Sign makers and panel builders engrave nameplates, scribe lines on coated plate and mark front panels, in batches that change several times a shift. The materials are bare and anodised metals and dark plastics. Much of the work arrives already printed or cut, so the machine must find marks on it. They need an enclosed gantry laser scriber that one standing operator loads from the front every few minutes, laying the work in loose. Some customers will remove our work holder and bolt down their own fixtures.

It stands indoors, in a laser-controlled room (IEC 60825-1) where everyone wears eye protection. It is a middle-priced machine: cost matters, but not ahead of accuracy. We build machines to order, with general metalworking, finishing and assembly in house, and subcontractors and catalogue suppliers for most other trades.

| Need | Target or limit |
|---|---|
| Volume | 60 a year |
| Scribed area, our work holder | 650 × 320 mm |
| Head positions, customers' fixtures | 700 × 500 mm |
| Work mass | 20 kg |
| Work height | 30 mm anywhere; 80 mm in the front 250 mm |
| Speed between positions | 400 mm/s |
| Error where one line meets another | 0.1 mm |
| Size, doors shut, without lead and hose | 1,650 wide × 1,400 deep × 2,300 mm high |
| Mass | 450 kg |
| Loading | 750–950 mm above floor; opening 1,000 × 500 mm |
| Supply | 230 V single phase, 16 A; 2,100 W |
| Customer's extractor | 100 mm hose, 380 m³/h |
| Air speed across the work | 0.5 m/s |
| Any window or screen | Optical density 5 at the laser's wavelength |
| Operator's hands | Kept from live beam and moving gantry |
| Screen mounting | VESA 100 |

**Design reasoning**

**Small fields, joined**

Bare metal rules out a CO2 source: it absorbs that wavelength poorly, and the beam would need mirrors along the gantry. I take a 60 W, 1,064 nm fibre laser, whose beam reaches the moving head through a fibre. It marks anodised metal and dark plastics too.

The gantry could draw every line itself, but at 400 mm/s a 150 mm line takes almost 0.4 s. Two small mirrors turning at 1,000°/s behind a 210 mm lens move the spot at 2 × 17.5 rad/s × 0.21 m = 7.3 m/s. So the mirrors draw and the gantry steps. The field is 150 mm square, which needs 75/210 rad of beam angle, or 10.2° of mirror; they have 12.5°. At full swing a 7 mm beam spreads to 7/sin 32.5° = 13 mm on a mirror 16 mm wide. A camera tilted 20° looks at the middle of the field and finds the printed marks.

The lens travels 800 × 600 mm. Our tray needs only the front part of that depth; the rest serves customers' fixtures and parks the head clear for loading.

**Tall work in front of a low beam**

The work lies on a front rim, a bar and a ledge on the fence, all 35 mm above the table. The gantry beam's underside is 75 mm above the table, so 40 mm passes beneath it. An 80 mm part must therefore never meet the beam. With the lens at its front stop, 125 mm behind the table's front edge, a part 250 mm deep stays clear only if the lens stands at least 195 mm ahead of the beam's centreline, since the beam is 140 mm wide. I set it 250 mm ahead.

Focus changes with the batch, so a handwheel on a 3 mm pitch screw is enough, with a clamp lever; a motor, brake and drive would gain little. It has 153 mm of travel and focuses from 25 mm below the table's surface to 128 mm above it. With all of the head's 6.5 kg taken at the lens, the forward overhang gives 64 N × 0.25 m = 16 N·m. Over blocks 53 mm apart that is 300 N, shared by two at each height, and the 0.14 m of sideways overhang adds 170 N. With some 3,700 N of rated load per block, that is light duty for 12 mm guides. The column is milled from bar with both rail seats cut in one setting, so they stay parallel.

**Two screws for a wide bridge**

One driven side and one idle side would be cheaper. But with the column at its far end, 5 m/s² makes 25 × 5 × 0.58 + 12.5 × 5 × 0.845 = 125 N·m of twist on guide blocks 70 mm apart. Ten microns of give there becomes 0.01 × 1,160/70 = 0.17 mm at the other side, more than the 0.1 mm allowed where lines meet. So each side has its own screw and servo, geared electronically.

X and both sides of Y use a 16 mm ball screw of 20 mm lead. The longest free length is 904 mm; with about 13 mm at the thread root it whirls near 15.1 × 13/904² × 10⁷ = 2,400 rpm, and I use 80 % of that. A 10 mm lead would need 2,400 rpm at 400 mm/s. The 20 mm lead needs 1,500 rpm at my 500 mm/s.

A 1.27 N·m servo gives 2π × 1.27 × 0.9/0.02 = 360 N. With the spinning parts counted as mass, Y moves 54 kg and needs 270 of 720 N; X moves 22 kg and needs 110 of 360 N. A 150 mm step takes 0.4 s.

The 140 × 16 mm beam plate alone would sag 123 × 1,160³/(48 × 69,000 × 47,800) = 1.2 mm under column and head. The cross module's channel bolted on top raises the stiffness about twelvefold, to roughly 0.1 mm. The channel ends 156 mm short of the right-hand module's centre, and there the plate works alone, so focus along X must be measured.

**A fibre that won't bend below 150 mm**

X motor and sensor leads run in an ordinary cable chain. The fibre can't: a flat loop behind the beam would be at least 300 mm deep, and at the rear stop the beam's back edge is at 445 mm from the table's centre with the doors at 565. Instead, fibre and head leads hang over the gantry in a 28 mm conduit, its middle carried by a 3 N cord retractor. A 10 mm aluminium mast takes the pull into the focus shelf, past the optics. The conduit's lowest point is at the head, 262 mm above the table.

The rear stop is tight. At the end of travel the conduit's bend is 19 mm from the rear doors, and the buffers touch 10 mm later. Four buffers of 100 N/mm absorb ½ × 54 × 0.5² = 6.75 J in about 6 mm, leaving 3 mm. A runaway at peak motor force makes the conduit touch, so the rear stop and its buffers must come forward before release; the 500 mm asked for leaves 100 mm of travel to take it from.

**Loading through an open front**

An interlocked front door would contain the beam, but it adds two movements to every load. As the room is controlled, I leave the front open and enable gantry and beam only while two buttons 1,080 mm apart are both held. The price is that the operator holds them for the whole job, a second person's hands are unprotected, and the machine remains class 4. That is too much to accept, so before release the front must get an interlocked door with a filter pane, locked until gantry and laser have stopped. It brings back the two movements per load and takes some of the 138 mm of depth still free. Side and rear doors have 5 mm filter acrylic with strips lapping their gaps, and switches that stop the machine. A safety relay opens the laser's interlock and two contactors in series.

Fume leaves through seven slots in the fence, from 1 to 11 mm above the ledge. Thicker work must stand clear of the fence, or it covers them. They total about 6,000 mm², so 380 m³/h passes them at 17.6 m/s. Some 0.2 m away, at mid-tray, that falls to 0.106/(2.6 × 0.69 × 0.2) = 0.3 m/s. So the machines we sell must have their suction at the head, close enough to draw 0.5 m/s over the mirrors' whole field, measured at its far corners, and with a hose that clears conduit and doors at every stop.

**Made sixty times**

Sixty a year pays for no dies. The cabinet is a welded S235 tube frame with laser-cut, folded DC01 sheet, powder-coated. Each vent strip has 75 slots, so it is punched on a turret press. The hood's frame is sawn from catalogue aluminium profile. The modules' bases are stock extrusion; only rail seats, holes and dowel features are cut. Each base sits on one dowel in a round hole and one in a slot, so their spacing needn't be exact. The three modules share carriage and end blocks, all milled from 6061, which makes 180 of each a year.

The table is 12 mm 6061 tooling plate, 54 kg. Steel of that thickness would weigh 158 kg and break the mass limit. It rests on 16 welded pads faced to one plane, because the frame will warp in welding.

Guides, screws, servos, laser, mirrors, lens and switchgear are bought. Assembly runs upward: frame, control bay, console, table with posts, side modules, beam and cross module, column, head, tray, hood, then cabinet doors and panels. A separate lid over each coupling lets a motor be changed with the bridge in place.

**Against the brief**

The model still has the open front and draws fume only through the fence; it lacks the interlocked front door, the suction at the head and the grid of fixture holes, and its rear stop is still too far back.

- Scribed area: met, 718 × 355 mm between the rims and ahead of the ledge. Head positions: met, 800 × 600 mm.
- Customers' fixtures: missed. Under the head's travel the table has only the M4 and M5 threads for our own parts, and must get a grid of tapped holes there.
- Work mass: met; 200 N midway between four pads, 420 × 349 mm apart, bends the table about 0.1 mm between them. The two bearers below share it and sag at most 100 × 1,277³/(48 × 210,000 × 53,000) = 0.4 mm, which setting the focus on the loaded work takes up.
- Work height: met, 40 mm under the beam and 93 mm in front by focus.
- Speed: met, 500 mm/s. Joins: to be tested; a C5 screw alone may err 0.023 mm in 300 mm.
- Size: met, 1,473 × 1,262 × 2,041 mm over handles, stop button and lamp.
- Mass: 350 kg budgeted, nearer 395 kg summed by piece; both pass the 450 kg, the higher with 55 kg left for the front door and head suction; to be weighed.
- Loading: met, 835 mm high, through 1,100 × 565 mm clear between the side motors and above the rim.
- Supply: met in use, at about 190 W for the axes + 380 W for the laser + 375 W for the rest = 945 W before losses. All ratings at once add to 1,955 W, which losses could carry past 2,100 W, but the axes don't need theirs.
- Extractor: met, 100 mm port. Air speed: missed, about 0.3 m/s at mid-tray and less at the front.
- Screening: panes met at density 6; joints to be tested.
- Hands: missed with the front open. The two buttons guard one operator only, and gantry and beam must stop before a hand gets to them from its button, at the nearest about 0.3 m from the head but only 0.1 m from the beam. The usual rule, 1.6 m/s times the stopping time plus 0.25 m, already asks for more.
- Screen: met, VESA 100 plate.
- Volume: suits these processes. Price: not costed; it must be, with door and suction included, before we release the design.

The conduit's stiffness is my least certain figure. A stiff one could swing close to the light bars, so the hanger's position is set on the first machine.

design.py (build123d, millimetres) builds the pieces and their assembly, and ends with product, the parts list, where each made piece names the folder of its shop programs. Its other words: bodies: what moves as one, the first standing still; joins: how the copies of a body hold; joints: a tree, each at 0 in the pose drawn; stops: copies that meet at the end of a range; loops: pins that close a linkage; couples: gears, screws, belts and cables; cables: drawn only; order: each copy with the way it comes from, and how far; show: about six seconds of the product at work; carries: the load of its use; yearly: how many are made in a year; spec: the ratings, loads, sizes and flows of such a product; drives: what moves each axis; tools: tool points with their payload. Part 1 of 6:

FILE: design.py
"""Enclosed gantry laser scriber: two side modules carry a cross module, a hand-set focus column and a scan head."""
import math
from collections import defaultdict
from contextlib import contextmanager
from functools import cache

from build123d import *


# ---------------------------------------------------------------- sizes
# Fits and fasteners
PRESS = 0.02  # seats of pressed dowels, bushes and bearings are this much under size
JOURNAL, DOWEL_SLIP = 12.01, 5.1  # m5 under a pressed inner ring; the loose half of a dowelled joint
HEAD_DOWEL, HEAD_DOWEL_SLIP = 3, 3.03  # dowels of the scan head
END_PLAY = 0.5  # where sawn, cut or welded lengths meet
RIVET_NUT, CLINCH_HOLE = {4: (6, 11), 5: (7, 13)}, 5.4  # hole and length; hole for M4
PITCH = {3: 0.5, 4: 0.7, 5: 0.8, 6: 1, 8: 1.25, 10: 1.5, 12: 1.75}
CLEAR = {3: 3.4, 4: 4.5, 5: 5.5, 6: 6.6, 8: 9}
COUNTERBORE = {3: 6.2, 4: 8, 5: 9.5, 6: 11}

# Table and cabinet
WIDTH = 1400
DEPTH = 1200
TABLE_Z = 800
TABLE_T, TABLE_R = 12, 40
SHEET, THICK_SHEET = 1.5, 2
UNDER_Z = TABLE_Z - TABLE_T
PAD, PAD_H = 40, 6  # the table lies on welded pads, milled to one plane
FRAME_TOP = UNDER_Z - PAD_H
CONSOLE_H = 120
CONSOLE_Z = UNDER_Z - CONSOLE_H
CONSOLE_FLANGE_X, CONSOLE_LIP, SOFFIT = 630, 25, 133
LEG_X, LEG_Y, LEG_SIDE = 528, 560, 130
DOOR_Y = 490  # plane of the cabinet doors and of the rear panel
CASTOR_H, FOOT_PLATE_T = 88, 12
BASE_Z = CASTOR_H + FOOT_PLATE_T
TUBE_W, TUBE_H, TUBE_WALL = 60, 30, 2
FRAME_X, FRAME_Y = WIDTH / 2 - SHEET, LEG_Y - SHEET
UPRIGHT_X, UPRIGHT_Y = FRAME_X - TUBE_W / 2, FRAME_Y - TUBE_W / 2
SIDE_TUBE_L, CROSS_TUBE_L, LINTEL_L = 2 * (FRAME_Y - TUBE_W), 2 * (FRAME_X - TUBE_W), 2 * (FRAME_X - TUBE_H)
SILL_Y, SILL_Z, LINTEL_Z = DOOR_Y - TUBE_W / 2, BASE_Z + TUBE_H, CONSOLE_Z + SHEET
BEARER_Y = 180
BEARERS_Y = (-UPRIGHT_Y, -BEARER_Y, BEARER_Y, UPRIGHT_Y)
FLOOR_X, FLOOR_Y, FLOOR_Z = 655, 445, SILL_Z + THICK_SHEET
TABLE_SCREWS_X, TABLE_SIDE_SCREWS_Y = (-420, 0, 420), (-250, 250)
BAND_SCREWS_Y, PANEL_SCREWS_Y, REAR_SCREWS_X = (40, 450), (-390, 0, 390), (-380, 0, 380)
SCREW_EDGE = 15  # from a panel's edge to its screws
BAY_H, BAY_Z = CONSOLE_Z - SILL_Z, (CONSOLE_Z + SILL_Z) / 2
PANEL_H = CONSOLE_Z - BASE_Z - 0.5
DOOR_PLAY = 0.7  # under the upper pivot, for the scatter of a weld and two bends
DOOR_Z = BAY_Z - DOOR_PLAY / 2
DOOR_X0, DOOR_X1, DOOR_T, DOOR_GAP, DOOR_PIVOT = 2.5, 440, 25, 3, 13
PIVOT_X, PIVOT_Y, PIVOT_HOLE = DOOR_X1 - DOOR_PIVOT, DOOR_Y - DOOR_PIVOT, 8.2
VENT_X, VENT_SCREWS_X = 446, (470, 510)
VENT_SLOT, VENT_PITCH, VENT_FIRST_X, VENT_STEP_X, VENT_COLUMNS, VENT_ROWS = (27, 4.5), 33, 461, 10, 6, 13
PULL, PULL_CUT, PULL_X, PULL_Z = (106, 44), (96, 34), 75, 456
LOCK_X, LOCK_L = 31, DOOR_T + 4
LOCK_HOLE, LOCK_FLATS = 19.3, 16.3  # double-D cut-out for a 19 x 16 cam lock
DOOR_LIP, LIP_PLAY = 16, 0.4  # the left door reaches behind the right one
MULLION_W, MULLION_T, CATCH_X, CATCH_Z = 36, 3, -11, 560
CONTROL_Z = 727  # middle of the drawer and the buttons
DRAWER_FRONT, DRAWER_GAP = (648, 54), 2.5
DRAWER_X, DRAWER_L, DRAWER_H, DRAWER_TRAVEL = 305, 360, 44, 250
RUNNER_Y, RUNNER_L, RUNNER_T, RUNNER_SCREWS = -590, 350, 10, (45, 320)
HANGER_SCREW_X, KEYBOARD_Y, KEYBOARD_LEAD_X = 335, -470, 170
WINDOW, WINDOW_X, WINDOW_R, WINDOW_DEPTH = (196, 66), 542, 8, 5
BUTTON_PLATE, BUTTON_STUDS = (220, 94), [(x, z) for x in (-90, 90) for z in (-40, 40)]
BUTTON_HOLE, BUTTON_NOTCH, BUTTON_OVER_NOTCH = 22.3, 3.2, 24.1  # IEC 60947-5-1, 22 mm mounting with its key notch
LEFT_BUTTONS_X, RIGHT_BUTTONS_X = (-598, -552, -508, -474), (484, 528, 574, 608)

# Hood
HOOD_H, OPENING_H = 1000, 600
ROOF_Z = TABLE_Z + HOOD_H
POST, POST_R, PROFILE, PROFILE_R, PROFILE_BORE = 80, 60, 40, 2, 6.8
POST_X, POST_Y = (WIDTH - POST) / 2, (DEPTH - POST) / 2
POST_TURNS = {(1, 1): 0, (-1, 1): 90, (-1, -1): 180, (1, -1): 270}
POST_BORES = [(-PROFILE / 2, PROFILE / 2), (PROFILE / 2, -PROFILE / 2)]
T_SLOT = [(4.1, 0), (4.1, 4), (10, 4), (10, 8), (5, 13)]  # 40 series, slot 8: half width, depth
RAIL_X, RAIL_Y, RAIL_Z = (WIDTH - PROFILE) / 2, (DEPTH - PROFILE) / 2, ROOF_Z - PROFILE / 2
LONG_RAIL_L, SHORT_RAIL_L, ROOF_RAIL_L = WIDTH - 2 * POST, DEPTH - 2 * POST, WIDTH - 2 * PROFILE
MID_RAIL_Z = TABLE_Z + OPENING_H + PROFILE / 2
FINE_GROOVE = [(1.2, 0), (0.7, 0.5)]  # along the closed faces: half width, depth
BRACKET_T, POST_EXIT_Z, POST_HOLE = 5, 930, 28
ROOF_T, ROOF_RAILS_Y = 1, (-300, 150)
ROOF_SCREWS_X, ROOF_SCREWS_Y = (-450, 0, 450), (-350, 350)
HEADER_H, HEADER_Z, HEADER_Y = HOOD_H - OPENING_H - 2 * PROFILE, (MID_RAIL_Z + RAIL_Z) / 2, 2 - DEPTH / 2
HEADER_SCREWS_X = (-550, -280, 280, 550)
MONITOR, SCREEN, MONITOR_BACK = (450, 300), (408, 255), (428, 276)
VESA_X = (-50, 50)  # VESA 100
VESA = [(x, z) for x in VESA_X for z in VESA_X]
STILE, STILE_BORE, PANE_T, PANE_SLOT = 30, 5, 5, 8
STILE_WALL, STILE_WEB = 1.8, 13
HINGE_GAP, MEETING_GAP = 6, 4
HINGE_Z, HINGE_L, HINGE_OUT, HINGE_T, HINGE_SCREW_Z, KNUCKLE_D = 270, 50, 23, 2, 15, 9
THRESHOLD, THRESHOLD_SCREWS_X = (10, 15), (-450, 0, 450)
JAMB, JAMB_SCREWS_Z = (34, 22), (-380, 0, 380)
JAMB_L = HOOD_H - PROFILE - THRESHOLD[1] - END_PLAY
PELMET_DROP, PELMET_SCREW_X, MEETING_LAP, MEETING_SCREW_Z = 25, 430, 6, 400
HOOD_DOOR_H = HOOD_H - PROFILE - 2 * DOOR_GAP
HOOD_DOOR_Z = TABLE_Z + DOOR_GAP + HOOD_DOOR_H / 2
REAR_DOOR_W, SIDE_DOOR_W = ((span - MEETING_GAP) / 2 - HINGE_GAP for span in (LONG_RAIL_L, SHORT_RAIL_L))
HANDLE_PITCH = 220
ACTUATOR_SCREWS = (HOOD_DOOR_H / 2 - 35, HOOD_DOOR_H / 2 - 55)
SWITCH_SCREW_X = 25
HOOD_SIDES = {"rear": (0, RAIL_Y, REAR_DOOR_W), "left": (90, RAIL_X, SIDE_DOOR_W), "right": (-90, RAIL_X, SIDE_DOOR_W)}
LAMP_X, LAMP_Y, LAMP_D, LAMP_H, LAMP_LENS_H, LAMP_SCREW_X = 588, -550, 54, 240, 88, 14
LAMP_LEAD_Y, LIGHT_L, LIGHT_SCREW_X, LIGHT_DROP = -510, 600, 320, 25

# Linear modules: x across, y from the motor's flange, z from the mounting face
MODULE_W, MODULE_H, MODULE_WALL, WALL_H, COVER_Z, COVER_T = 135, 75, 6, 45, 70, 2.5
SIDE_L = 910  # the tail buffers stop the bridge before the conduit's bend reaches the rear doors
CROSS_L = 1090
SIDE_X, SIDE_Y, CROSS_X = 580, -420, 440
BED_Z, TROUGH_Z, SEAT_Z, LEAD_GROOVE = 12, 7, 10, 3.5
DRIVE_CAP, DRIVE_L, TAIL_CAP, TAIL_L = 16, 80, 5, 25
SCREW_Z, SCREW_D, SCREW_LEAD = 36, 16, 20
BEARING = (12, 28, 8)  # 7001 and 6001
BEARING_Y, SPACER_L, RETAINER_T = DRIVE_L - 2 * BEARING[2], 7, 3
DRIVE_FACE = DRIVE_L - 0.1  # the outer rings stand proud, so that the retainer clamps them
GUIDE_X, GUIDE_W, GUIDE_H, GUIDE_PITCH, GUIDE_Y = 42, 15, 12.5, 60, 82  # size 15 low-profile guide
BLOCK_H, BLOCK_L, BLOCK_Y, BLOCK_HOLES = 24, 57, 35, [(x, y) for x in (-13, 13) for y in (-13, 13)]
CARRIAGE_L, CARRIAGE_TOP, WING_X, WING_T, WING_SCREW_Y = 140, 55, 64, 12, 60
NUT_Y = 54  # face of the ball nut's flange
MOTOR, MOTOR_L, ENCODER_L, MOTOR_PILOT, MOTOR_PCD = 60, 97, 38, 50, 70  # 60 mm servo flange
RETAINER_HOLES = [(x, z) for x in (-16, 16) for z in (-16, 16)]
END_SCREW_X, DRIVE_SCREWS_Y, TAIL_SCREW_Y = 55.5, (30, 66), 15
COVER_Y, COVER_SCREW_X, COVER_SCREW_Y, LID_SCREW_Y, BUFFER_Z = 60, 30, 68, 38, 44
MOUNT_X, MOUNT_Y, MOUNT_PITCH, MODULE_DOWELS_Y = 18, 150, 300, (120, 780)
DOWEL_SLOT = (8, DOWEL_SLIP)  # the dowel at the motor's end places a module; the far one, in this slot, only aligns it
GUIDE_SEAT_W = GUIDE_W + 0.1
SENSOR, SENSOR_Z, SENSOR_SCREW_Y, FLAG_L, FLAG_Z = (28, 10), 36, 9, 68, 52
SENSOR_GAP, TRIP = 1.5, 2  # a limit trips this far past the range, 8 before the buffers (28 at the front of y)
BUFFER_L, BUFFER_SINK = 15, 5  # at both ends 10 of rubber stand before any metal
FLAG_Y = (FLAG_L - CARRIAGE_L) / 2
FLAG_SCREWS_Y = (FLAG_Y - SENSOR_SCREW_Y, FLAG_Y + SENSOR_SCREW_Y)
BEAM_L, BEAM_T = 1304, 16
BEAM_EARTH_AT = (545, -50)
BEAM_Z = TABLE_Z + MODULE_H
CROSS_Z = BEAM_Z + BEAM_T

POSE_X, POSE_Y = -140, 210
X_RANGE = (-395, 405)
Y_RANGE = (-435, 165)  # at the front end the beam stays inside the tray, at any swing of the mirrors
MIRROR_SWING = 12.5
SIDE_AT, CROSS_AT = POSE_Y - SIDE_Y, CROSS_X - POSE_X
STROKES = {SIDE_L: [SIDE_AT + end for end in Y_RANGE], CROSS_L: [CROSS_AT - end for end in reversed(X_RANGE)]}
SENSORS_Y = {length: (near + FLAG_Y - FLAG_L / 2 - TRIP, far + FLAG_Y + FLAG_L / 2 + TRIP) for length, (near, far) in STROKES.items()}

# Cable chain
CHAIN_X, CHAIN_W, CHAIN_H, CHAIN_LINK, CHAIN_LOOP_Y = 479, 55, 25, 30, -175
CHAIN_INSIDE, CHAIN_WALL, CHAIN_FOLD = 44, 3, 36  # a link folds this many degrees from straight
LOWER_LINKS, BOW_LINKS, UPPER_LINKS = 5, 6, 9
CHAIN_LOWER, CHAIN_UPPER = (LOWER_LINKS + 1) * CHAIN_LINK, (UPPER_LINKS + 1) * CHAIN_LINK
CHAIN_R = CHAIN_LINK / 2 / math.sin(math.pi / 2 / BOW_LINKS)
CHAIN_Z = TABLE_Z + CHAIN_H / 2 + CHAIN_R
CHAIN_SCREW_X, CHAIN_SCREW_IN, CHAIN_FOOT_Y = 17, 12, -50

# Focus column, from the top of the cross carriage
COLUMN_AT = Vector(POSE_X, POSE_Y, CROSS_Z + MODULE_H)
FOOT, FOOT_T = (174, 140), 20
COLUMN_X0, COLUMN_X1, COLUMN_H, CAP_T = -34, 23, 272, 10
COLUMN_Y = 50
CAP_Z = FOOT_T + COLUMN_H
COLUMN_PORTS = [(x, y) for x in (COLUMN_X0 + 6, COLUMN_X1 - 6) for y in (6 - COLUMN_Y, COLUMN_Y - 6)]
COLUMN_WALL, LEAD_X, LEAD_PITCH = 7, -2, 3
FOCUS_RAIL, FOCUS_RAIL_L, FOCUS_RAIL_PITCH, FOCUS_RAIL_SINK, FOCUS_RAIL_Y = (12, 8), 270, 25, 4.5, 23  # MGN12 guide
FOCUS_BLOCK, FOCUS_BLOCK_H, FOCUS_BLOCK_HOLES = (27, 45.4), 13, [(x, y) for x in (-10, 10) for y in (-10, 10)]
FOCUS_SEAT_X, FOCUS_BLOCKS_Z, FOCUS_SCREW_GRIP = COLUMN_X0 + COLUMN_WALL, (100, 153), 22
STRIP_X, STRIP_T, STRIP_Y, STRIP_SCREW_Y = 29, 8, 24, 14
GUSSET, GUSSET_T, GUSSET_Y = [(0, 0), (0, 125), (-14, 125), (-44, 50), (-44, 0)], 10, 28
GUSSET_SCREWS_X, GUSSET_SCREWS_Z = (-14, -34), (50, 100)
SLIDER_X, SLIDER_Z0, SLIDER_Z1, SLIDER_Y = FOCUS_SEAT_X + FOCUS_BLOCK_H, 74, 177, 37
SLIDE_PLATE_X, SLIDE_PLATE_T = 38, 12
SLIDE_SCREWS = [(y, z) for y in (-31, 31) for z in FOCUS_BLOCKS_Z]
NUT_SCREWS = [(LEAD_X, y) for y in (-15, 15)]
SHELF_X0, SHELF_X1, SHELF_Z, SHELF_T, HEEL = SLIDE_PLATE_X + SLIDE_PLATE_T, 148, 58, 8, (34, 30)
SHELF_FRONT = -100
HEEL_SCREWS = [(y, SHELF_Z + HEEL[1] / 2) for y in (-42, 0, 42)]
LEVER_Z, LEVER_L = 150, 23
WHEEL_D, COLLAR_D, COLLAR_H, CRANK_R, CRANK_ANGLE = 90, 22, 27, 33, -65
Z_RANGE = (FOOT_T - SHELF_Z, CAP_Z - SLIDER_Z1)

# Beam housing and scan head
LENS_X, HEAD_Z = 120, 112
LENS_Y, WORKING_DISTANCE = -250, 229
HEAD_W, HEAD_H, HEAD_FRONT, HEAD_REAR, HEAD_PLATE = 100, 95, 65, 50, 8
SEAL_T, SEAL_GAP = 1.5, 1  # foam tape under the cover, free and squeezed
HEAD_IN, HEAD_IN_FRONT, HEAD_IN_TOP = (size - THICK_SHEET - SEAL_GAP for size in (HEAD_W / 2, HEAD_FRONT, HEAD_H))
RAY_X, RAY_Z = -14, 36  # the incoming beam, from the lens axis and the head's underside
GALVO_NOSE, GALVO_SHOULDER, GALVO_D = 20, 40, 16  # from the mirror's middle
GALVO_FLAT, MIRROR_W, MIRROR_T, MIRROR_LENGTHS = 7.5, 16, 1.5, (14, 28)  # the first mirror sweeps the beam along the second
HEAD_APERTURE = 58  # a 7 mm beam needs 55 at the corners of the 150 mm field
GALVO_SCREWS = [(-23, -30), (17, -30)]
GALVO_DOWELS, HEAD_BACK_DOWEL_X = [(-15, -35.5), (9, -35.5)], 20
DRIVER_X, DRIVER_SCREWS_Y = 41, (-55, 30)
HEAD_BACK_SCREW_X, HEAD_COVER_SCREWS = 30, [(-42, 4), (18, 4), (46, 45)]
RING_D, RING_T, RING_PCD, LENS_THREAD, LENS_D, LENS_H = 94, 8, 86.5, 79, 76, 28  # M79 x 1 lens mount
HOUSING_W, HOUSING_H, HOUSING_L, HOUSING_FLOOR, HOUSING_WALL, HOUSING_UP = 94, 84, 185, 8, 9, 4
HOUSING_AT = Vector(LENS_X, LENS_Y + HEAD_REAR, HEAD_Z + HOUSING_UP)
HOUSING_WALLS_X = [s * (HOUSING_W - HOUSING_WALL) / 2 for s in (-1, 1)]
HOUSING_PORTS = [(x, z) for x in HOUSING_WALLS_X for z in (12, 70)]
LID_SCREWS = [(x, y) for x in HOUSING_WALLS_X for y in (25, HOUSING_L - 25)]
RISER, RISER_H, RISERS_Y, RISER_SCREW_X = (54, 15), HOUSING_AT.Z - SHELF_Z - SHELF_T, (-90, -28), 20
ISOLATOR_D, ISOLATOR_L, ISOLATOR_BOOT, ISOLATOR_PILOT = 33, 155, 30, 5  # its nose sits in the back of the head
CLAMP_Y, CLAMP_T, CLAMP_SCREWS_X = 135, 12, (-15, 17)
CAMERA, CAMERA_X, CAMERA_TILT, CAMERA_HOLE, HEAD_LEAD_AT = 29, 19, 20, 36, (18, 66)
FOCUS = Vector(0, -HEAD_REAR, -HOUSING_UP - RING_T - LENS_H - WORKING_DISTANCE)  # from the housing; camera and pointer aim here
POINTER_AT = Vector(CAMERA_X, 14, 2)
POINTER_AIM = (FOCUS - POINTER_AT).normalized()

# Fibre and head leads: in a sleeve up the back of the left front post, then in a conduit that hangs over the gantry
FIBRE_D, SLEEVE_D, CONDUIT_D, FIBRE_BEND = 8, 20, 28, 150
FIBRE_HOLE, FIBRE_HOLE_D = (-613, -448), 50  # the isolator passes it at a slant; the left motor's leads share it
CLIP_H, CLIP_T, STRAP_STAND, STRAP_W, STRAP_WALL = 16, 1, 28, 20, 2.5  # the sleeve's clip and the clamps round the conduit
SLEEVE_AT = Vector(PROFILE / 2 - POST_X, POST / 2 - POST_Y + SHEET + CLIP_H)
CONDUIT_HOLE, CONDUIT_GLAND_H = 40.5, 20  # for an M40 gland; the isolator and the plugs pass it
CONDUIT_Z, CONDUIT_TURN, CONDUIT_FOOT, CONDUIT_SCREWS_X = 1530, 30, (75, 15), (25, 60)
CONDUIT_WAY = Vector(1, 0).rotate(Axis.Z, CONDUIT_TURN)
CONDUIT_AT = SLEEVE_AT + CONDUIT_WAY * (FIBRE_BEND + 40) + (0, 0, CONDUIT_Z)
BIGHT_AT, BIGHT_TURN, BIGHT_EYE = Vector(195, -205, CONDUIT_Z), 60, 28  # the middle of the conduit, on the retractor's cord
RETRACTOR_AT = Vector(570, ROOF_RAILS_Y[0], RAIL_Z - PROFILE / 2)
RETRACTOR_D, RETRACTOR_H, RETRACTOR_EAR, RETRACTOR_SCREW_X = 70, 20, 2, 47
RETRACTOR_EYELET = Vector(-40, 22, -RETRACTOR_H / 2)
MAST_X, MAST_T, MAST_W, MAST_ROOT = SHELF_X0 + HEEL[0] + RISER_H, 10, 20, (21, 77)
ELBOW_AT = Vector(MAST_X - STRAP_STAND, HOUSING_AT.Y + HOUSING_L + THICK_SHEET + CONDUIT_GLAND_H, HEAD_Z + RAY_Z + FIBRE_BEND)  # centre of the conduit's fixed bend
ELBOW_WAYS = [Vector(0, 1).rotate(Axis.X, angle) for angle in (55, 110)]  # the conduit is clamped halfway round that bend and again beyond it
ELBOW_MIDDLE, ELBOW_END = (ELBOW_AT + way.rotate(Axis.X, -90) * FIBRE_BEND for way in ELBOW_WAYS)
MAST_Y, MAST_KNEE = ELBOW_MIDDLE.Y, ELBOW_MIDDLE.Z
MAST_CLAMPS = [ELBOW_MIDDLE, ELBOW_END + ELBOW_WAYS[1] * ((MAST_Y - ELBOW_END.Y) / ELBOW_WAYS[1].Y)]
MAST_SCREWS = [(MAST_ROOT[0] + s * RISER_SCREW_X, MAST_ROOT[1]) for s in (-1, 1)]

# Tray
TRAY_W, TRAY_L, TRAY_H, TRAY_Y, RIM_T, TRAY_FLOOR_T = 746, 400, 35, -595, 14, 6
BAR_L, BAR_W, BAR_H, BAR_Y, LAP_Z = 780, 20, TRAY_H - TRAY_FLOOR_T, -360, 20
FRONT_RIM_SCREWS_X, SIDE_RIM_SCREWS_Y = (-300, 0, 300), (-560, -230)
TRAY_SCREWS = [(x, y) for x in (-320, 320) for y in (-480, -250)]
FENCE_L, FENCE_T, FENCE_H, FENCE_CAP_L, LEDGE = 742, 20, 62, 12, 10
FENCE_Y, FENCE_BORES_Z, FENCE_SCREWS_X = TRAY_Y + TRAY_L + LEDGE + FENCE_T / 2, (16, 50), (-250, 250)
FENCE_SLOT, FENCE_SLOT_Z, FENCE_SLOT_PITCH, FENCE_SLOTS = (88, 10), 41, 100, 7
NOZZLE_W, NOZZLE_L, NOZZLE_H, NOZZLE_FOOT = 710, 145, 50, 22
NOZZLE_Y, NOZZLE_SCREWS = FENCE_Y + FENCE_T / 2, [(x, NOZZLE_L + 12) for x in (-300, 0, 300)]
HOSE_D, HOSE_Y, HOSE_FLANGE, FUME_Z = 100, -78, 140, 420
MOTOR_HOLE, CHAIN_HOLE = (620, -460), (CHAIN_X, 50)
GROMMET_D = 36

# Control bay
BACKPLATE_X, BACKPLATE_Y, BACKPLATE_FOOT_Y = 450, BEARER_Y + TUBE_W / 2 + THICK_SHEET, 190
BACKPLATE_SCREWS = [(x, FRAME_TOP - TUBE_H / 2) for x in (-420, 420)]
SOURCE_AT, SOURCE_HOLES = (-120, -200), [(x, y) for x in (-150, 150) for y in (-125, 125)]
COMPUTER_AT, COMPUTER_HOLES = (400, -200), [(x, y) for x in (-162, 162) for y in (-110, 110)]
DRIVES_X, DRIVE_Z, DRIVE_HOLES = (240, 300, 360), 600, [(0, -87), (0, 87)]
CARD_AT, BOARD_AT, BOARD, BOARD_HOLES = (40, 570), (-200, 570), (160, 100), [(x, z) for x in (-75, 75) for z in (-45, 45)]
STANDOFF_H, BOARD_T, LUG_T, WASHER_T = 6, 1.6, 1, 0.6
SOCKETS = {"supply": (60, -38), "left fan": (40, -38), "right fan": (20, -38), "buttons": (0, -38), "card": (-40, -38), "relay": (66, 8), "drives": (60, 20),
           "lamp": (-60, 38), "light 1": (-45, 38), "light 2": (-33, 38), **{f"sensor {k + 1}": (15 * k - 15, 38) for k in range(6)}}
DUCTS_Z, DUCT_L, DUCT, DUCT_SCREWS_X = (470, 285), 860, 40, (-390, 10, 390)
DIN_Z, DIN_L, DIN_SCREWS_X = 378, 760, (-370, -10, 370)
BREAKER_X, TERMINALS_X, CONTACTORS_X, RELAY_X, CARD_SUPPLY_X, CONTROL_SUPPLY_X, SCAN_SUPPLY_X = 320, 220, (120, 60), -60, -140, -190, -290
LASER_SUPPLY_AT, LASER_SUPPLY_HOLES = (-200, 197), [(-122, 0), (122, 0)]
FILTER_AT, FILTER_HOLES = (280, 215), [(-50, 0), (50, 0)]
FAN_AT, FAN_HOLES = (-200, 250), [(y, z) for y in (-52.5, 52.5) for z in (-52.5, 52.5)]  # 120 mm fan
MAIN_SWITCH_AT, GLAND_AT, PLUG_AT = (330, 520), (330, 200), (770, 470)
MAIN_SWITCH, MAIN_SWITCH_HOLES = 60, [(y, z) for y in (-24, 24) for z in (-24, 24)]  # four-hole front mounting, 48 x 48
EARTH_AT, TABLE_EARTH_AT, PANEL_EARTH_AT = (540, 300), (600, 270), (150, DUCTS_Z[1])
PLATE_EARTH_AT, REAR_EARTH_AT, DOOR_EARTH_AT = (400, 345), (460, 350), (380, 230)

# ---------------------------------------------------------------- materials and the list of pieces
ALU, EXTRUDED, ALU_SHEET = "aluminium 6061-T6", "aluminium 6063-T6", "aluminium 5052-H32"
STEEL, DC01, STAINLESS, PHENOLIC = "mild steel S235", "steel DC01", "stainless steel 304", "phenolic laminate"
GREY, PALE, ORANGE, RED = "#d6d9db paint", "#ececee anodised aluminium", "#e36c32 plastic", "#d02a48 anodised aluminium"
BLACK, PANE_RED = "black plastic", "#621610 plastic"
pieces = {}


def made(name, material, finish):
    """Lists a piece that the shop makes."""
    pieces[name] = {"folder": name.lower().replace(" ", "_"), "material": material, "finish": finish}
    return cache


def bought(name, unit, finish, grams, threads=(), **more):
    """Lists a piece that is bought."""
    pieces[name] = {"bought": unit, "finish": finish, "grams": grams, **more}
    if threads:
        pieces[name]["threads"] = list(threads)
    return cache


def threads(points, way, d, length, male=False, pitch=None):
    return [{"male": male, "d": d, "pitch": pitch or PITCH[d], "from": list(Vector(p)), "to": list(Vector(p) + way * length)} for p in points]


# ---------------------------------------------------------------- features, each used inside a BuildPart
X, Y, Z = Vector(1, 0, 0), Vector(0, 1, 0), Vector(0, 0, 1)
ORIGIN, SIDES, CUT = [(0, 0, 0)], (-1, 1), Mode.SUBTRACT


def across_x(x):
    """Sketch plane (y, z) that extrudes along +x."""
    return Plane.YZ.offset(x)


def across_y(y):
    """Sketch plane (x, z) that extrudes along -y."""
    return Plane.XZ.offset(-y)


def mirrored(half):
    """A whole outline from its right half."""
    return [*half, *((-u, v) for u, v in reversed(half))]


def on_circle(diameter, count=4, start=45):
    turns = [math.radians(start + 360 * k / count) for k in range(count)]
    return [(diameter / 2 * math.cos(a), diameter / 2 * math.sin(a)) for a in turns]


def prism(plane, corners, length, radius=0, mode=Mode.ADD):
    with BuildSketch(plane) as section:
        Polygon(*corners, align=None)
        if radius:
            fillet(section.vertices(), radius)
    extrude(section.sketch, length, dir=plane.z_dir, mode=mode)


def block(x0, x1, y0, y1, z0, z1, radius=0, mode=Mode.ADD):
    """A box between coordinates, its upright edges rounded."""
    prism(Plane.XY.offset(z0), [(x0, y0), (x1, y0), (x1, y1), (x0, y1)], z1 - z0, radius, mode)


def plate(size, z0, z1, radius=0, at=(0, 0), mode=Mode.ADD):
    block(at[0] - size[0] / 2, at[0] + size[0] / 2, at[1] - size[1] / 2, at[1] + size[1] / 2, z0, z1, radius, mode)


def window(plane, at, size, radius, depth):
    with BuildSketch(plane) as opening:
        with Locations(at):
            RectangleRounded(*size, radius)
    extrude(opening.sketch, depth, mode=CUT)


def slots(plane, points, size, depth, turn=0):
    with BuildSketch(plane) as openings:
        with Locations(*points):
            SlotOverall(*size, rotation=turn)
    extrude(openings.sketch, depth, mode=CUT)


def boss(points, way, d, length, mode=Mode.ADD):
    add([Solid.make_cylinder(d / 2, length, Plane(Vector(p), z_dir=way)) for p in points], mode=mode)


def drill(points, way, d, depth):
    boss(points, way, d, depth, CUT)


def tap(points, way, m, depth):
    """A blind thread, drilled three pitches deeper."""
    drill(points, way, m, depth)
    drill(points, way, m - PITCH[m], depth + 3 * PITCH[m])


def counterbore(points, way, m, depth, sink):
    drill(points, way, CLEAR[m], depth)
    drill(points, way, COUNTERBORE[m], sink)


def seat(points, way, d, depth):
    """A reamed or bored hole with a 0.3 lead-in."""
    drill(points, way, d, depth)
    add([Solid.make_cone(d / 2 + 0.3, d / 2, 0.3, Plane(Vector(p), z_dir=way)) for p in points], mode=CUT)


def slotted_seat(plane, size, depth):
    """A milled slot along the plane's x, with a 0.3 lead-in."""
    slots(plane, [(0, 0)], size, depth)
    with BuildSketch(plane) as mouth:
        SlotOverall(*(side + 2 * 0.3 for side in size))
    extrude(mouth.sketch, 0.3, taper=45, mode=CUT)


def blind_dowel_holes(points, way):
    """Reamed for the loose ends of the head's dowels, and drilled on past the reamer."""
    seat(points, way, HEAD_DOWEL_SLIP, 5)
    drill(points, way, HEAD_DOWEL - 0.2, 7)


def turned(profile, mode=Mode.ADD):
    """Revolves (radius, z) corners about z."""
    with BuildSketch(Plane.XZ) as half:
        Polygon(*profile, align=None)
    revolve(half.sketch, Axis.Z, mode=mode)


def hexagon(flats, z0, z1, mode=Mode.ADD):
    prism(Plane.XY.offset(z0), on_circle(flats / math.cos(math.pi / 6), 6, 0), z1 - z0, mode=mode)


def flange(a, b, out, up, height, t=SHEET, radius=None):
    """A 90 degree bend and its leg, from the edge a-b of the sheet's outer face; height is measured outside."""
    inner = radius or t
    outer = inner + t
    with BuildSketch(Plane(Vector(a), x_dir=out, z_dir=out.cross(up))) as section:
        with BuildLine():
            CenterArc((0, outer), outer, -90, 90)
            Polyline((outer, outer), (outer, height), (inner, height), (inner, outer))
            CenterArc((0, outer), inner, -90, 90)
            Line((0, 0), (0, t))
        make_face()
    along = Vector(b) - Vector(a)
    extrude(section.sketch, along.length, dir=along.normalized())


def pan(x0, x1, y0, y1, t=SHEET, left=0, right=0, near=0, far=0):
    """A sheet on z = 0 with flanges of these heights folded up; all sizes are outside sizes."""
    a, b, c, d = x0 + 2 * t * bool(left), x1 - 2 * t * bool(right), y0 + 2 * t * bool(near), y1 - 2 * t * bool(far)
    block(a, b, c, d, 0, t)
    for height, start, end, out in ((left, (a, c), (a, d), -X), (right, (b, c), (b, d), X), (near, (a, c), (b, c), -Y), (far, (a, d), (b, d), Y)):
        if height:
            flange(start, end, out, Z, height, t)


def box_tube(plane, w, h, length):
    with BuildSketch(plane) as section:
        RectangleRounded(w, h, 2 * TUBE_WALL)
        RectangleRounded(w - 2 * TUBE_WALL, h - 2 * TUBE_WALL, TUBE_WALL, mode=CUT)
    extrude(section.sketch, length)


# ---------------------------------------------------------------- standard parts
HEADS = {"ISO4762": {3: (5.5, 3, 2.5), 4: (7, 4, 3), 5: (8.5, 5, 4), 6: (10, 6, 5), 8: (13, 8, 6)},
         "ISO7380": {3: (5.7, 1.65, 2), 4: (7.6, 2.2, 2.5), 5: (9.5, 2.75, 3), 6: (10.5, 3.3, 4)}}


@cache
def make_cap_screw(m, length):
    d, h, key = HEADS["ISO4762"][m]
    with BuildPart() as p:
        turned([(0, -length), (0.4 * m, -length), (m / 2, 0.1 * m - length), (m / 2, 0), (d / 2, 0), (d / 2, 0.9 * h), (0.45 * d, h), (0, h)])
        hexagon(key, 0.45 * h, h, CUT)
    return p.part


@cache
def make_button_screw(m, length):
    d, h, key = HEADS["ISO7380"][m]
    with BuildPart() as p:
        turned([(0, -length), (0.4 * m, -length), (m / 2, 0.1 * m - length), (m / 2, 0), (d / 2, 0), (d / 2, 0.15 * h), (0.45 * d, 0.4 * h), (0.23 * d, h), (0, h)])
        hexagon(key, 0.4 * h, h, CUT)
    return p.part


@cache
def make_set_screw(m, length):
    with BuildPart() as p:
        turned([(0, -length), (0.38 * m, -length), (m / 2, 0.12 * m - length), (m / 2, 0), (0, 0)])
        hexagon(m / 2, -m / 2, 0, CUT)
    return p.part


@bought("Tapping screw", "TAPPING 3.5x9.5", "zinc steel", 1.3)
def make_tapping_screw():
    with BuildPart() as p:
        turned([(0, -9.5), (0.35, -9.5), (1.75, -6.7), (1.75, 0), (3.3, 0), (3.3, 1.7), (2.25, 2.9), (0, 2.9)])
        for size in ((3.6, 0.8), (0.8, 3.6)):
            plate(size, 1.3, 2.9, mode=CUT)
    return p.part


def ring(bore, outside, width):
    with BuildPart() as p:
        boss(ORIGIN, Z, outside, width)
        drill(ORIGIN, Z, bore, width)
    return p.part


def nut(m, flats, height):
    with BuildPart() as p:
        hexagon(flats, 0, height)
        drill(ORIGIN, Z, m, height)
    return p.part


@bought("Plate nut", "ISO4032 M3", "zinc steel", 0.4)
def make_plate_nut():
    return nut(3, 5.5, 2.4)


@bought("Hex nut", "ISO4032 M5", "zinc steel", 1.3)
def make_hex_nut():
    return nut(5, 8, 4.7)


@bought("Toothed washer", "toothed lock washer DIN 6798 M5", "zinc steel", 0.3)
def make_toothed_washer():
    return ring(5.3, 10, WASHER_T)


def rivet_nut(m):  # its thin sunk head, and the bulge that forms behind the wall
    d, length = RIVET_NUT[m]
    with BuildPart() as p:
        boss(ORIGIN, Z, d, length)
        drill(ORIGIN, Z, m, length)
        drill(ORIGIN, Z, d - 1, m + 1)
    return p.part


@bought("Rivet nut M4", "knurled thin-head blind rivet nut M4", "zinc steel", 1.2, threads([(0, 0, 5)], Z, 4, 6))
def make_rivet_nut_m4():
    return rivet_nut(4)


@bought("Rivet nut M5", "knurled thin-head blind rivet nut M5", "zinc steel", 1.7, threads([(0, 0, 6)], Z, 5, 7))
def make_rivet_nut_m5():
    return rivet_nut(5)


@bought("Clinch nut", "CLINCH M4", "zinc steel", 0.7)
def make_clinch_nut():
    with BuildPart() as p:
        boss(ORIGIN, Z, 7.9, 2)
        boss(ORIGIN, -Z, CLINCH_HOLE, 0.9)
        drill([(0, 0, 2)], -Z, 4, 2.9)
    return p.part


@bought("Plate stud", "STUD M3x12", GREY, 0.7)
def make_plate_stud():
    with BuildPart() as p:
        boss(ORIGIN, Z, 3, 12)
    return p.part


@bought("Earth stud", "STUD M5x12", GREY, 2)
def make_earth_stud():
    with BuildPart() as p:
        boss(ORIGIN, Z, 5, 12)
    return p.part


@bought("Standoff", "STANDOFF M3x8", "zinc steel", 0.5)
def make_standoff():
    return ring(3, 4.2, STANDOFF_H + THICK_SHEET)


def dowel(d, length):
    with BuildPart() as p:
        boss(ORIGIN, Z, d, length)
        chamfer(p.edges().filter_by(GeomType.CIRCLE), d / 10)
    return p.part


@bought("Dowel", "ISO2338 5x16", "steel", 2.5)
def make_dowel():
    return dowel(5, 16)


@bought("Head dowel", "ISO2338 3x10", "steel", 0.6)
def make_head_dowel():
    return dowel(HEAD_DOWEL, 10)


# ---------------------------------------------------------------- welded frame
@made("Upright", STEEL, GREY)
def make_upright():
    with BuildPart() as p:
        box_tube(Plane.XY, TUBE_W, TUBE_W, FRAME_TOP - BASE_Z)
    return p.part


@made("Foot plate", STEEL, GREY)
def make_foot_plate():
    with BuildPart() as p:
        plate((TUBE_W, TUBE_W), 0, FOOT_PLATE_T, 2 * TUBE_WALL)
        drill(ORIGIN, Z, 12, FOOT_PLATE_T)  # M12
    return p.part


@made("Table pad", STEEL, GREY)
def make_table_pad():
    with BuildPart() as p:
        plate((PAD, PAD), 0, PAD_H, 4)
        drill(ORIGIN, Z, 5, PAD_H)  # M5
    return p.part


TUBE_PADS = {"Top side tube": [(0, y, TUBE_H / 2) for y in TABLE_SIDE_SCREWS_Y], "Table bearer": [(x, 0, TUBE_H / 2) for x in TABLE_SCREWS_X]}
FRONT_NUTS = [(s * x, SILL_Y - PIVOT_Y) for x in (PIVOT_X, *VENT_SCREWS_X) for s in SIDES]
REAR_NUTS = [(4, -Y, [(x, TUBE_W / 2, 0) for x in REAR_SCREWS_X])]
TUBE_NUTS = {  # the rivet nuts of each tube: thread, way in, places
    "Top side tube": [(4, -X, [(TUBE_W / 2, s * y, PAD_H + TUBE_H / 2 - SCREW_EDGE) for y in BAND_SCREWS_Y for s in SIDES])],
    "Middle side tube": [(4, -X, [(TUBE_H / 2, s * y, SCREW_EDGE - SHEET) for y in BAND_SCREWS_Y for s in SIDES]),
                         (4, -X, [(TUBE_H / 2, y, -SCREW_EDGE - SHEET) for y in PANEL_SCREWS_Y])],
    "Bottom side tube": [(4, -X, [(TUBE_W / 2, y, 0) for y in PANEL_SCREWS_Y])],
    "Table bearer": [(5, -Y, [(x, TUBE_W / 2, 0) for x, _ in BACKPLATE_SCREWS]),
                     (5, Z, [(s * HANGER_SCREW_X, 0, -TUBE_H / 2) for s in SIDES])],
    "Sill": [(4, -Z, [(x, y, TUBE_H / 2) for x, y in FRONT_NUTS])],
    "Lintel": [(4, Z, [(x, y, -TUBE_H / 2) for x, y in FRONT_NUTS])],
    "Floor bearer": [],
    "Rear sill": REAR_NUTS,
    "Rear lintel": REAR_NUTS,
}


def frame_tube(name, plane, length, section=(TUBE_W, TUBE_H)):
    with BuildPart() as p:
        box_tube(plane, *section, length)
        for m, way, points in TUBE_NUTS[name]:
            drill(points, way, RIVET_NUT[m][0], TUBE_WALL)
        if name in TUBE_PADS:
            drill(TUBE_PADS[name], -Z, CLEAR[8], TUBE_WALL)  # room for the tap under each pad
    return p.part


@made("Top side tube", STEEL, GREY)
def make_top_side_tube():
    return frame_tube("Top side tube", across_y(SIDE_TUBE_L / 2), SIDE_TUBE_L)


@made("Middle side tube", STEEL, GREY)
def make_middle_side_tube():
    return frame_tube("Middle side tube", across_y(SIDE_TUBE_L / 2), SIDE_TUBE_L, (TUBE_H, TUBE_W))


@made("Bottom side tube", STEEL, GREY)
def make_bottom_side_tube():
    return frame_tube("Bottom side tube", across_y(SIDE_TUBE_L / 2), SIDE_TUBE_L)


@made("Table bearer", STEEL, GREY)
def make_table_bearer():
    return frame_tube("Table bearer", across_x(-CROSS_TUBE_L / 2), CROSS_TUBE_L)


@made("Sill", STEEL, GREY)
def make_sill():
    return frame_tube("Sill", across_x(-CROSS_TUBE_L / 2), CROSS_TUBE_L)


@made("Floor bearer", STEEL, GREY)
def make_floor_bearer():
    return frame_tube("Floor bearer", across_x(-CROSS_TUBE_L / 2), CROSS_TUBE_L)


@made("Rear sill", STEEL, GREY)
def make_rear_sill():
    return frame_tube("Rear sill", across_x(-CROSS_TUBE_L / 2), CROSS_TUBE_L)


@made("Lintel", STEEL, GREY)
def make_lintel():
    return frame_tube("Lintel", across_x(-LINTEL_L / 2), LINTEL_L)


@made("Rear lintel", STEEL, GREY)
def make_rear_lintel():
    return frame_tube("Rear lintel", across_x(-LINTEL_L / 2), LINTEL_L)


@made("Mullion", STEEL, "dark grey paint")
def make_mullion():
    with BuildPart() as p:
        plate((MULLION_W, LINTEL_Z - SILL_Z), 0, MULLION_T, at=(0, (LINTEL_Z - SILL_Z) / 2))
        drill([(CATCH_X, CATCH_Z - SILL_Z + s * 14) for s in SIDES], Z, CLEAR[4], MULLION_T)
    return p.part


def shifted(points, at):
    return [(at[0] + u, at[1] + v) for u, v in points]


FLOOR_BOLTS = [EARTH_AT, *((s * HANGER_SCREW_X, BACKPLATE_FOOT_Y) for s in SIDES)]


@made("Cabinet floor", DC01, GREY)
def make_cabinet_floor():
    with BuildPart() as p:
        plate((2 * FLOOR_X, 2 * FLOOR_Y), 0, THICK_SHEET, 5)
        drill(shifted(SOURCE_HOLES, SOURCE_AT) + shifted(COMPUTER_HOLES, COMPUTER_AT), Z, CLINCH_HOLE, THICK_SHEET)
        drill(FLOOR_BOLTS, Z, CLEAR[5], THICK_SHEET)
    return p.part


@bought("Castor", "levelling castor GD-60S, M12 stem, 250 kg", "#d8d2c0 paint", 850, threads(ORIGIN, Z, 12, 15, male=True))
def make_castor():
    with BuildPart() as p:
        turned([(0, 15), (6, 15), (6, 0), (30, 0), (30, -12), (33, -14), (33, -58), (22, -58), (22, -72), (8, -72), (8, -78), (25, -80), (25, -CASTOR_H), (0, -CASTOR_H)])
        prism(across_x(-19), [(20, -14), (45, -20), (66, -50), (66, -70), (42, -70), (20, -50)], 38, 4)
        boss([(-12.5, 54, -60)], X, 50, 25)
    return p.part


# ---------------------------------------------------------------- cabinet
@made("Leg", DC01, GREY)
def make_leg():
    with BuildPart() as p:
        pan(0, WIDTH / 2 - LEG_X, -PANEL_H / 2, PANEL_H / 2, left=LEG_Y - DOOR_Y, right=LEG_SIDE)
    return p.part

def band():
    """Half of the apron under the table: a face, two round corners, two returns, a lip and a soffit."""
    x, y, bend, relief = WIDTH / 2 - TABLE_R, -DEPTH / 2, 2 * SHEET, 2
    block(-x, x, y, y + SHEET, 0, CONSOLE_H)
    for z, way, depth in ((CONSOLE_H, -1, CONSOLE_LIP), (0, 1, SOFFIT)):
        block(-CONSOLE_FLANGE_X, CONSOLE_FLANGE_X, y, y + SHEET, z - bend, z + bend, mode=CUT)
        for s in SIDES:
            window(across_y(y + SHEET), (s * (CONSOLE_FLANGE_X + relief / 2), z), (relief, 2 * (bend + relief)), 0.8, SHEET)
        flange((-CONSOLE_FLANGE_X, y, z + way * bend), (CONSOLE_FLANGE_X, y, z + way * bend), Z * -way, Y, depth)
    for s in SIDES:
        flange((s * x, y, 0), (s * x, y, CONSOLE_H), X * s, Y, DEPTH / 2 - 0.5, radius=TABLE_R - SHEET)
        drill([(s * FRAME_X, -v, z) for v in BAND_SCREWS_Y for z in (SCREW_EDGE, CONSOLE_H - SCREW_EDGE)], X * s, CLEAR[4], SHEET)


@made("Console", DC01, GREY)
def make_console():
    face, z = across_y(SHEET - DEPTH / 2), CONTROL_Z - CONSOLE_Z
    with BuildPart() as p:
        band()
        window(face, (0, z), [size + 2 * DRAWER_GAP for size in DRAWER_FRONT], 2, SHEET)
        for s in SIDES:
            window(face, (s * WINDOW_X, z), WINDOW, WINDOW_R, SHEET)
            drill([(s * WINDOW_X + u, -DEPTH / 2, z + v) for u, v in BUTTON_STUDS], Y, 3, SHEET)
            drill([(s * x, -PIVOT_Y) for x in (PIVOT_X, *VENT_SCREWS_X)], Z, CLEAR[4], SHEET)
    return p.part


@made("Rear band", DC01, GREY)
def make_rear_band():
    with BuildPart() as p:
        band()
    return p.part


@made("Window frame", ALU_SHEET, "#9a9ca0 anodised aluminium")
def make_window_frame():
    with BuildPart() as p:
        plate(BUTTON_PLATE, 0, WINDOW_DEPTH, 3)
        plate(WINDOW, 0, WINDOW_DEPTH, WINDOW_R, mode=CUT)
        drill(BUTTON_STUDS, Z, CLEAR[3], WINDOW_DEPTH)
    return p.part


def button_plate(holes_x):
    with BuildPart() as p:
        plate(BUTTON_PLATE, 0, SHEET, 3)
        drill(BUTTON_STUDS, Z, CLEAR[3], SHEET)
        drill([(x, 0) for x in holes_x], Z, BUTTON_HOLE, SHEET)
        for x in holes_x:
            block(x - BUTTON_NOTCH / 2, x + BUTTON_NOTCH / 2, 0, BUTTON_OVER_NOTCH - BUTTON_HOLE / 2, 0, SHEET, mode=CUT)
    return p.part


@made("Left button plate", STAINLESS, "#d2d4d5 stainless steel")
def make_left_button_plate():
    return button_plate([x + WINDOW_X for x in LEFT_BUTTONS_X])


@made("Right button plate", STAINLESS, "#d2d4d5 stainless steel")
def make_right_button_plate():
    return button_plate([x - WINDOW_X for x in RIGHT_BUTTONS_X])


BARREL_L = 30
BARREL_THREAD = threads(ORIGIN, -Z, 22, 14, male=True, pitch=1)
PUSH_BUTTON, STOP_BUTTON = "push button 22 mm, 24 V 3 A, with LED", "emergency stop button 22 mm, 2 NC, 24 V 3 A"
TWIN_BUTTON = "twin on-off push button 22 mm with pilot light, 24 V 3 A"


def barrel():
    boss(ORIGIN, -Z, 22, BARREL_L)
    block(-1.45, 1.45, 0, 12.6, -1.3, 0)  # key


@bought("Button nut", "panel nut M22 x 1", "nickel", 5, threads(ORIGIN, Z, 22, 4, pitch=1))
def make_button_nut():
    return nut(22, 25, 4)


@bought("Button body", PUSH_BUTTON, "chrome", 30, BARREL_THREAD)
def make_button_body():
    with BuildPart() as p:
        barrel()
        turned([(0, 0), (15, 0), (15, 4), (13.5, 6), (0, 6)])
    return p.part


def button_cap():
    with BuildPart() as p:
        boss([(0, 0, 6)], Z, 25, 4)
        fillet(p.edges().sort_by(Axis.Z)[-1], 2)
    return p.part


@bought("Green cap", PUSH_BUTTON, "#3fa57c plastic", 2)
def make_green_cap():
    return button_cap()


@bought("Red cap", PUSH_BUTTON, "#e04a42 plastic", 2)
def make_red_cap():
    return button_cap()


@bought("Amber cap", PUSH_BUTTON, "#ffc81e plastic", 2)
def make_amber_cap():
    return button_cap()


@bought("Stop button", STOP_BUTTON, "#ecc51c plastic", 45, BARREL_THREAD)
def make_stop_button():
    with BuildPart() as p:
        barrel()
        turned([(0, 0), (30, 0), (30, 1.5), (15, 1.5), (15, 12), (0, 12)])
    return p.part


@bought("Stop mushroom", STOP_BUTTON, "#e04a42 plastic", 12)
def make_stop_mushroom():
    with BuildPart() as p:
        turned([(0, 12), (11, 12), (11, 19), (20, 21), (20, 32), (0, 32)])
        fillet(p.edges().filter_by(GeomType.CIRCLE).sort_by(Axis.Z)[-1], 7)
    return p.part


@bought("Twin button", TWIN_BUTTON, "#f7dc3c plastic", 45, BARREL_THREAD)
def make_twin_button():
    with BuildPart() as p:
        barrel()
        plate((28, 54), 0, 5, 3)
        plate((26, 13), 5, 11, 2)
    return p.part


def twin_key():
    with BuildPart() as p:
        plate((28, 20), 5, 10, 3, at=(0, 17))
    return p.part


@bought("On key", TWIN_BUTTON, "#2f9460 plastic", 2)
def make_on_key():
    return twin_key()


@bought("Off key", TWIN_BUTTON, "#e0452e plastic", 2)
def make_off_key():
    return twin_key()


@bought("Key switch", "key switch 22 mm, 24 V 3 A", "chrome", 50, BARREL_THREAD)
def make_key_switch():
    with BuildPart() as p:
        barrel()
        turned([(0, 0), (13, 0), (13, 2), (11.5, 3.5), (0, 3.5)])
        plate((3, 12), -8, 3.5, mode=CUT)
    return p.part


USB_PORT = "USB panel socket 22 mm"


@bought("USB port", USB_PORT, "chrome", 25, BARREL_THREAD)
def make_usb_port():
    with BuildPart() as p:
        barrel()
        turned([(0, 0), (13, 0), (13, 1), (12, 2), (0, 2)])
        plate((7, 15), -10, 2, mode=CUT)
    return p.part


@bought("USB insert", USB_PORT, BLACK, 2)
def make_usb_insert():
    with BuildPart() as p:
        plate((7, 15), -10, 2)
        plate((5.1, 12.5), -7, 2, mode=CUT)  # USB type A
        plate((1.8, 11), -7, 1.5, at=(1, 0))
    return p.part


PANEL_SCREWS_Z = (SCREW_EDGE, CONSOLE_Z - BASE_Z - SCREW_EDGE)
SIDE_PANEL_HOLES = [(y, z) for y in PANEL_SCREWS_Y for z in PANEL_SCREWS_Z]
REAR_PANEL_HOLES = [(x, z) for x in REAR_SCREWS_X for z in PANEL_SCREWS_Z]


def side_panel():
    half = LEG_Y - LEG_SIDE - 1
    block(-half, half, 0, PANEL_H, 0, SHEET, 2)
    drill(SIDE_PANEL_HOLES, Z, CLEAR[4], SHEET)
    fan = (FAN_AT[0], FAN_AT[1] - BASE_Z)
    drill([fan], Z, 115, SHEET)
    drill(shifted(FAN_HOLES, fan), Z, CLEAR[4], SHEET)
    drill(shifted([PANEL_EARTH_AT], (0, -BASE_Z)), Z, CLEAR[5], SHEET)


PORT_SCREWS = on_circle(125)


@made("Left panel", DC01, GREY)
def make_left_panel():
    port = (HOSE_Y, FUME_Z - BASE_Z)
    with BuildPart() as p:
        side_panel()
        drill([port], Z, HOSE_D + 1, SHEET)
        drill(shifted(PORT_SCREWS, port), Z, CLEAR[4], SHEET)
    return p.part


@made("Right panel", DC01, GREY)
def make_right_panel():
    with BuildPart() as p:
        side_panel()
        drill(shifted([MAIN_SWITCH_AT], (0, -BASE_Z)), Z, BUTTON_HOLE, SHEET)
        drill(shifted([GLAND_AT], (0, -BASE_Z)), Z, 20.4, SHEET)
        drill(shifted(MAIN_SWITCH_HOLES, (MAIN_SWITCH_AT[0], MAIN_SWITCH_AT[1] - BASE_Z)), Z, CLEAR[4], SHEET)
    return p.part


@made("Rear panel", DC01, GREY)
def make_rear_panel():
    with BuildPart() as p:
        block(1 - LEG_X, LEG_X - 1, 0, PANEL_H, 0, SHEET, 2)
        drill(REAR_PANEL_HOLES, Z, CLEAR[4], SHEET)
        drill(shifted([REAR_EARTH_AT], (0, -BASE_Z)), Z, CLEAR[5], SHEET)
    return p.part


def vent_slots():
    """Middles of the staggered slots, from the strip's inner edge and half height."""
    rows = [VENT_ROWS - 1 + k % 2 for k in range(VENT_COLUMNS)]
    return [(VENT_FIRST_X - VENT_X + k * VENT_STEP_X, (n - (count - 1) / 2) * VENT_PITCH) for k, count in enumerate(rows) for n in range(count)]


@made("Vent strip", DC01, GREY)
def make_vent_strip():
    with BuildPart() as p:
        pan(0, LEG_X + SHEET - VENT_X, (END_PLAY - BAY_H) / 2, (BAY_H - END_PLAY) / 2, left=DOOR_T, near=DOOR_T, far=DOOR_T)
        with BuildSketch():
            with Locations(*vent_slots()):
                SlotOverall(*VENT_SLOT, rotation=90)
        extrude(amount=SHEET, mode=CUT)
        drill([(x - VENT_X, -BAY_H / 2, DOOR_PIVOT) for x in VENT_SCREWS_X], Y, CLEAR[4], BAY_H)
    return p.part


def cabinet_door(side):
    """x runs outward from the middle of the machine, z inward from the face, and y down the right door and up the left."""
    half, y = (BAY_H - DOOR_PLAY) / 2 - DOOR_GAP, side * (DOOR_Z - PULL_Z)
    with BuildPart() as p:
        pan(DOOR_X0, DOOR_X1, -half, half, left=DOOR_T - SHEET - (LIP_PLAY if side > 0 else SHEET), right=DOOR_T, near=DOOR_T, far=DOOR_T)
        drill([(PIVOT_X, -half, DOOR_PIVOT)], Y, PIVOT_HOLE, 2 * half)
        plate(PULL_CUT[::-1], 0, SHEET, 1, at=(PULL_X, y), mode=CUT)
        drill([(DOOR_EARTH_AT[0], side * (DOOR_Z - DOOR_EARTH_AT[1]))], Z, 5, SHEET)  # for a flush stud
        if side > 0:
            with BuildSketch():
                with Locations((LOCK_X, y)):
                    Circle(LOCK_HOLE / 2)
                    Rectangle(LOCK_FLATS, 2 * LOCK_HOLE, mode=Mode.INTERSECT)
            extrude(amount=SHEET, mode=CUT)
        else:
            flange(*[(DOOR_X0 + SHEET, s * (half - 2 * SHEET), DOOR_T - 2 * SHEET) for s in SIDES], Z, -X, DOOR_LIP)
    return p.part


@made("Left door", DC01, GREY)
def make_left_door():
    return cabinet_door(-1)


@made("Right door", DC01, GREY)
def make_right_door():
    return cabinet_door(1)


PIVOT_BUSH = [(2.15, 0), (7, 0), (7, DOOR_GAP - 0.1), (3.95, DOOR_GAP - 0.1), (3.95, 7.2), (3.65, 7.5), (2.15, 7.5)]


@made("Pivot bush", "brass C360", "brass")
def make_pivot_bush():
    with BuildPart() as p:
        turned(PIVOT_BUSH)
    return p.part


FLUSH_PULL = "snap-in flush pull 106 x 44"


@bought("Pull frame", FLUSH_PULL, "#e4e4e2 plastic", 12, material="ABS")
def make_pull_frame():
    with BuildPart() as p:
        plate(PULL, 0, 3, 4)
        chamfer(p.edges().group_by(Axis.Z)[-1], 1.5)
        plate((82, 22), 0, 3, 5, at=(0, -4), mode=CUT)
        for s in SIDES:  # heads of the screws that hold frame and cup together
            boss([(s * 47, 8, 3)], Z, 6, 1)
            plate((1, 6), 3, 4, at=(s * 47, 8), mode=CUT)
    return p.part


@bought("Pull cup", FLUSH_PULL, BLACK, 12, material="ABS")
def make_pull_cup():
    length, width = PULL_CUT[0] - 0.2, PULL_CUT[1] - 0.2
    with BuildPart() as p:
        plate((length, width), -14, 0, 2)
        prism(across_x(-10), mirrored([(width / 2 + 0.5, -SHEET), (width / 2, -6)]), 20)  # barbs
        plate((length - 3, width - 3), -12.5, 0, 1, mode=CUT)
    return p.part


CAM_LOCK = "cam lock 19 mm"


@bought("Lock body", CAM_LOCK, "chrome", 30, threads(ORIGIN, -Z, 19, 20, male=True, pitch=1))
def make_lock_body():
    with BuildPart() as p:
        turned([(5.05, 0.2 - LOCK_L), (9.5, 0.2 - LOCK_L), (9.5, 0), (13, 0), (13, 2), (10, 4), (7.05, 4), (7.05, -20), (5.05, -20)])
        for s in SIDES:
            block(s * 8, s * 10, -10, 10, -LOCK_L, 0, mode=CUT)  # flats
    return p.part


@bought("Lock plug", CAM_LOCK, "nickel", 20, threads([(0, 0, -LOCK_L - 1.8)], Z, 4, 9))
def make_lock_plug():
    with BuildPart() as p:
        turned([(0, -LOCK_L), (5, -LOCK_L), (5, -20), (7, -20), (7, 4), (0, 4)])
        plate((7, 7), -LOCK_L - 1.8, -LOCK_L, 1)
        plate((9, 2), -10, 4, mode=CUT)
        drill([(0, 0, -LOCK_L - 1.8)], Z, 4, 9)
    return p.part


@bought("Lock nut", "panel nut M19 x 1", "nickel", 5, threads(ORIGIN, Z, 19, 4, pitch=1))
def make_lock_nut():
    return nut(19, 22, 4)


@made("Lock cam", STAINLESS, "stainless steel")
def make_lock_cam():
    with BuildPart() as p:
        block(-28, 8, -8, 8, 0, THICK_SHEET, 4)
        plate((7.3, 7.3), 0, THICK_SHEET, 0.5, mode=CUT)
    return p.part


@bought("Door catch", "magnetic door catch, 40 N", BLACK, 25, threads([(0, s * 14) for s in SIDES], Z, 4, 8))
def make_door_catch():
    with BuildPart() as p:
        plate((11, 42), 0, DOOR_T - SHEET, 2)
        drill([(0, s * 14) for s in SIDES], Z, 4, 8)
    return p.part


@made("Drawer front", DC01, GREY)
def make_drawer_front():
    with BuildPart() as p:
        plate(DRAWER_FRONT, 0, SHEET, 1.5)
        plate(PULL_CUT, 0, SHEET, 1, mode=CUT)
    return p.part


@made("Drawer", DC01, GREY)
def make_drawer():
    with BuildPart() as p:
        pan(-DRAWER_X, DRAWER_X, 0, DRAWER_L, left=DRAWER_H, right=DRAWER_H, near=DRAWER_H, far=DRAWER_H)
        block(-55, 55, -5, 16, 0, DRAWER_H, 2, CUT)  # room for the pull
        drill([(KEYBOARD_LEAD_X, DRAWER_L, DRAWER_H / 2)], -Y, 20, SHEET)
        drill([(-DRAWER_X, RUNNER_Y + y + DEPTH / 2 - SHEET, DRAWER_H / 2) for y in RUNNER_SCREWS], X, CLEAR[4], 2 * DRAWER_X)
    return p.part


HANGER_Y = -(UPRIGHT_Y + BEARER_Y) / 2
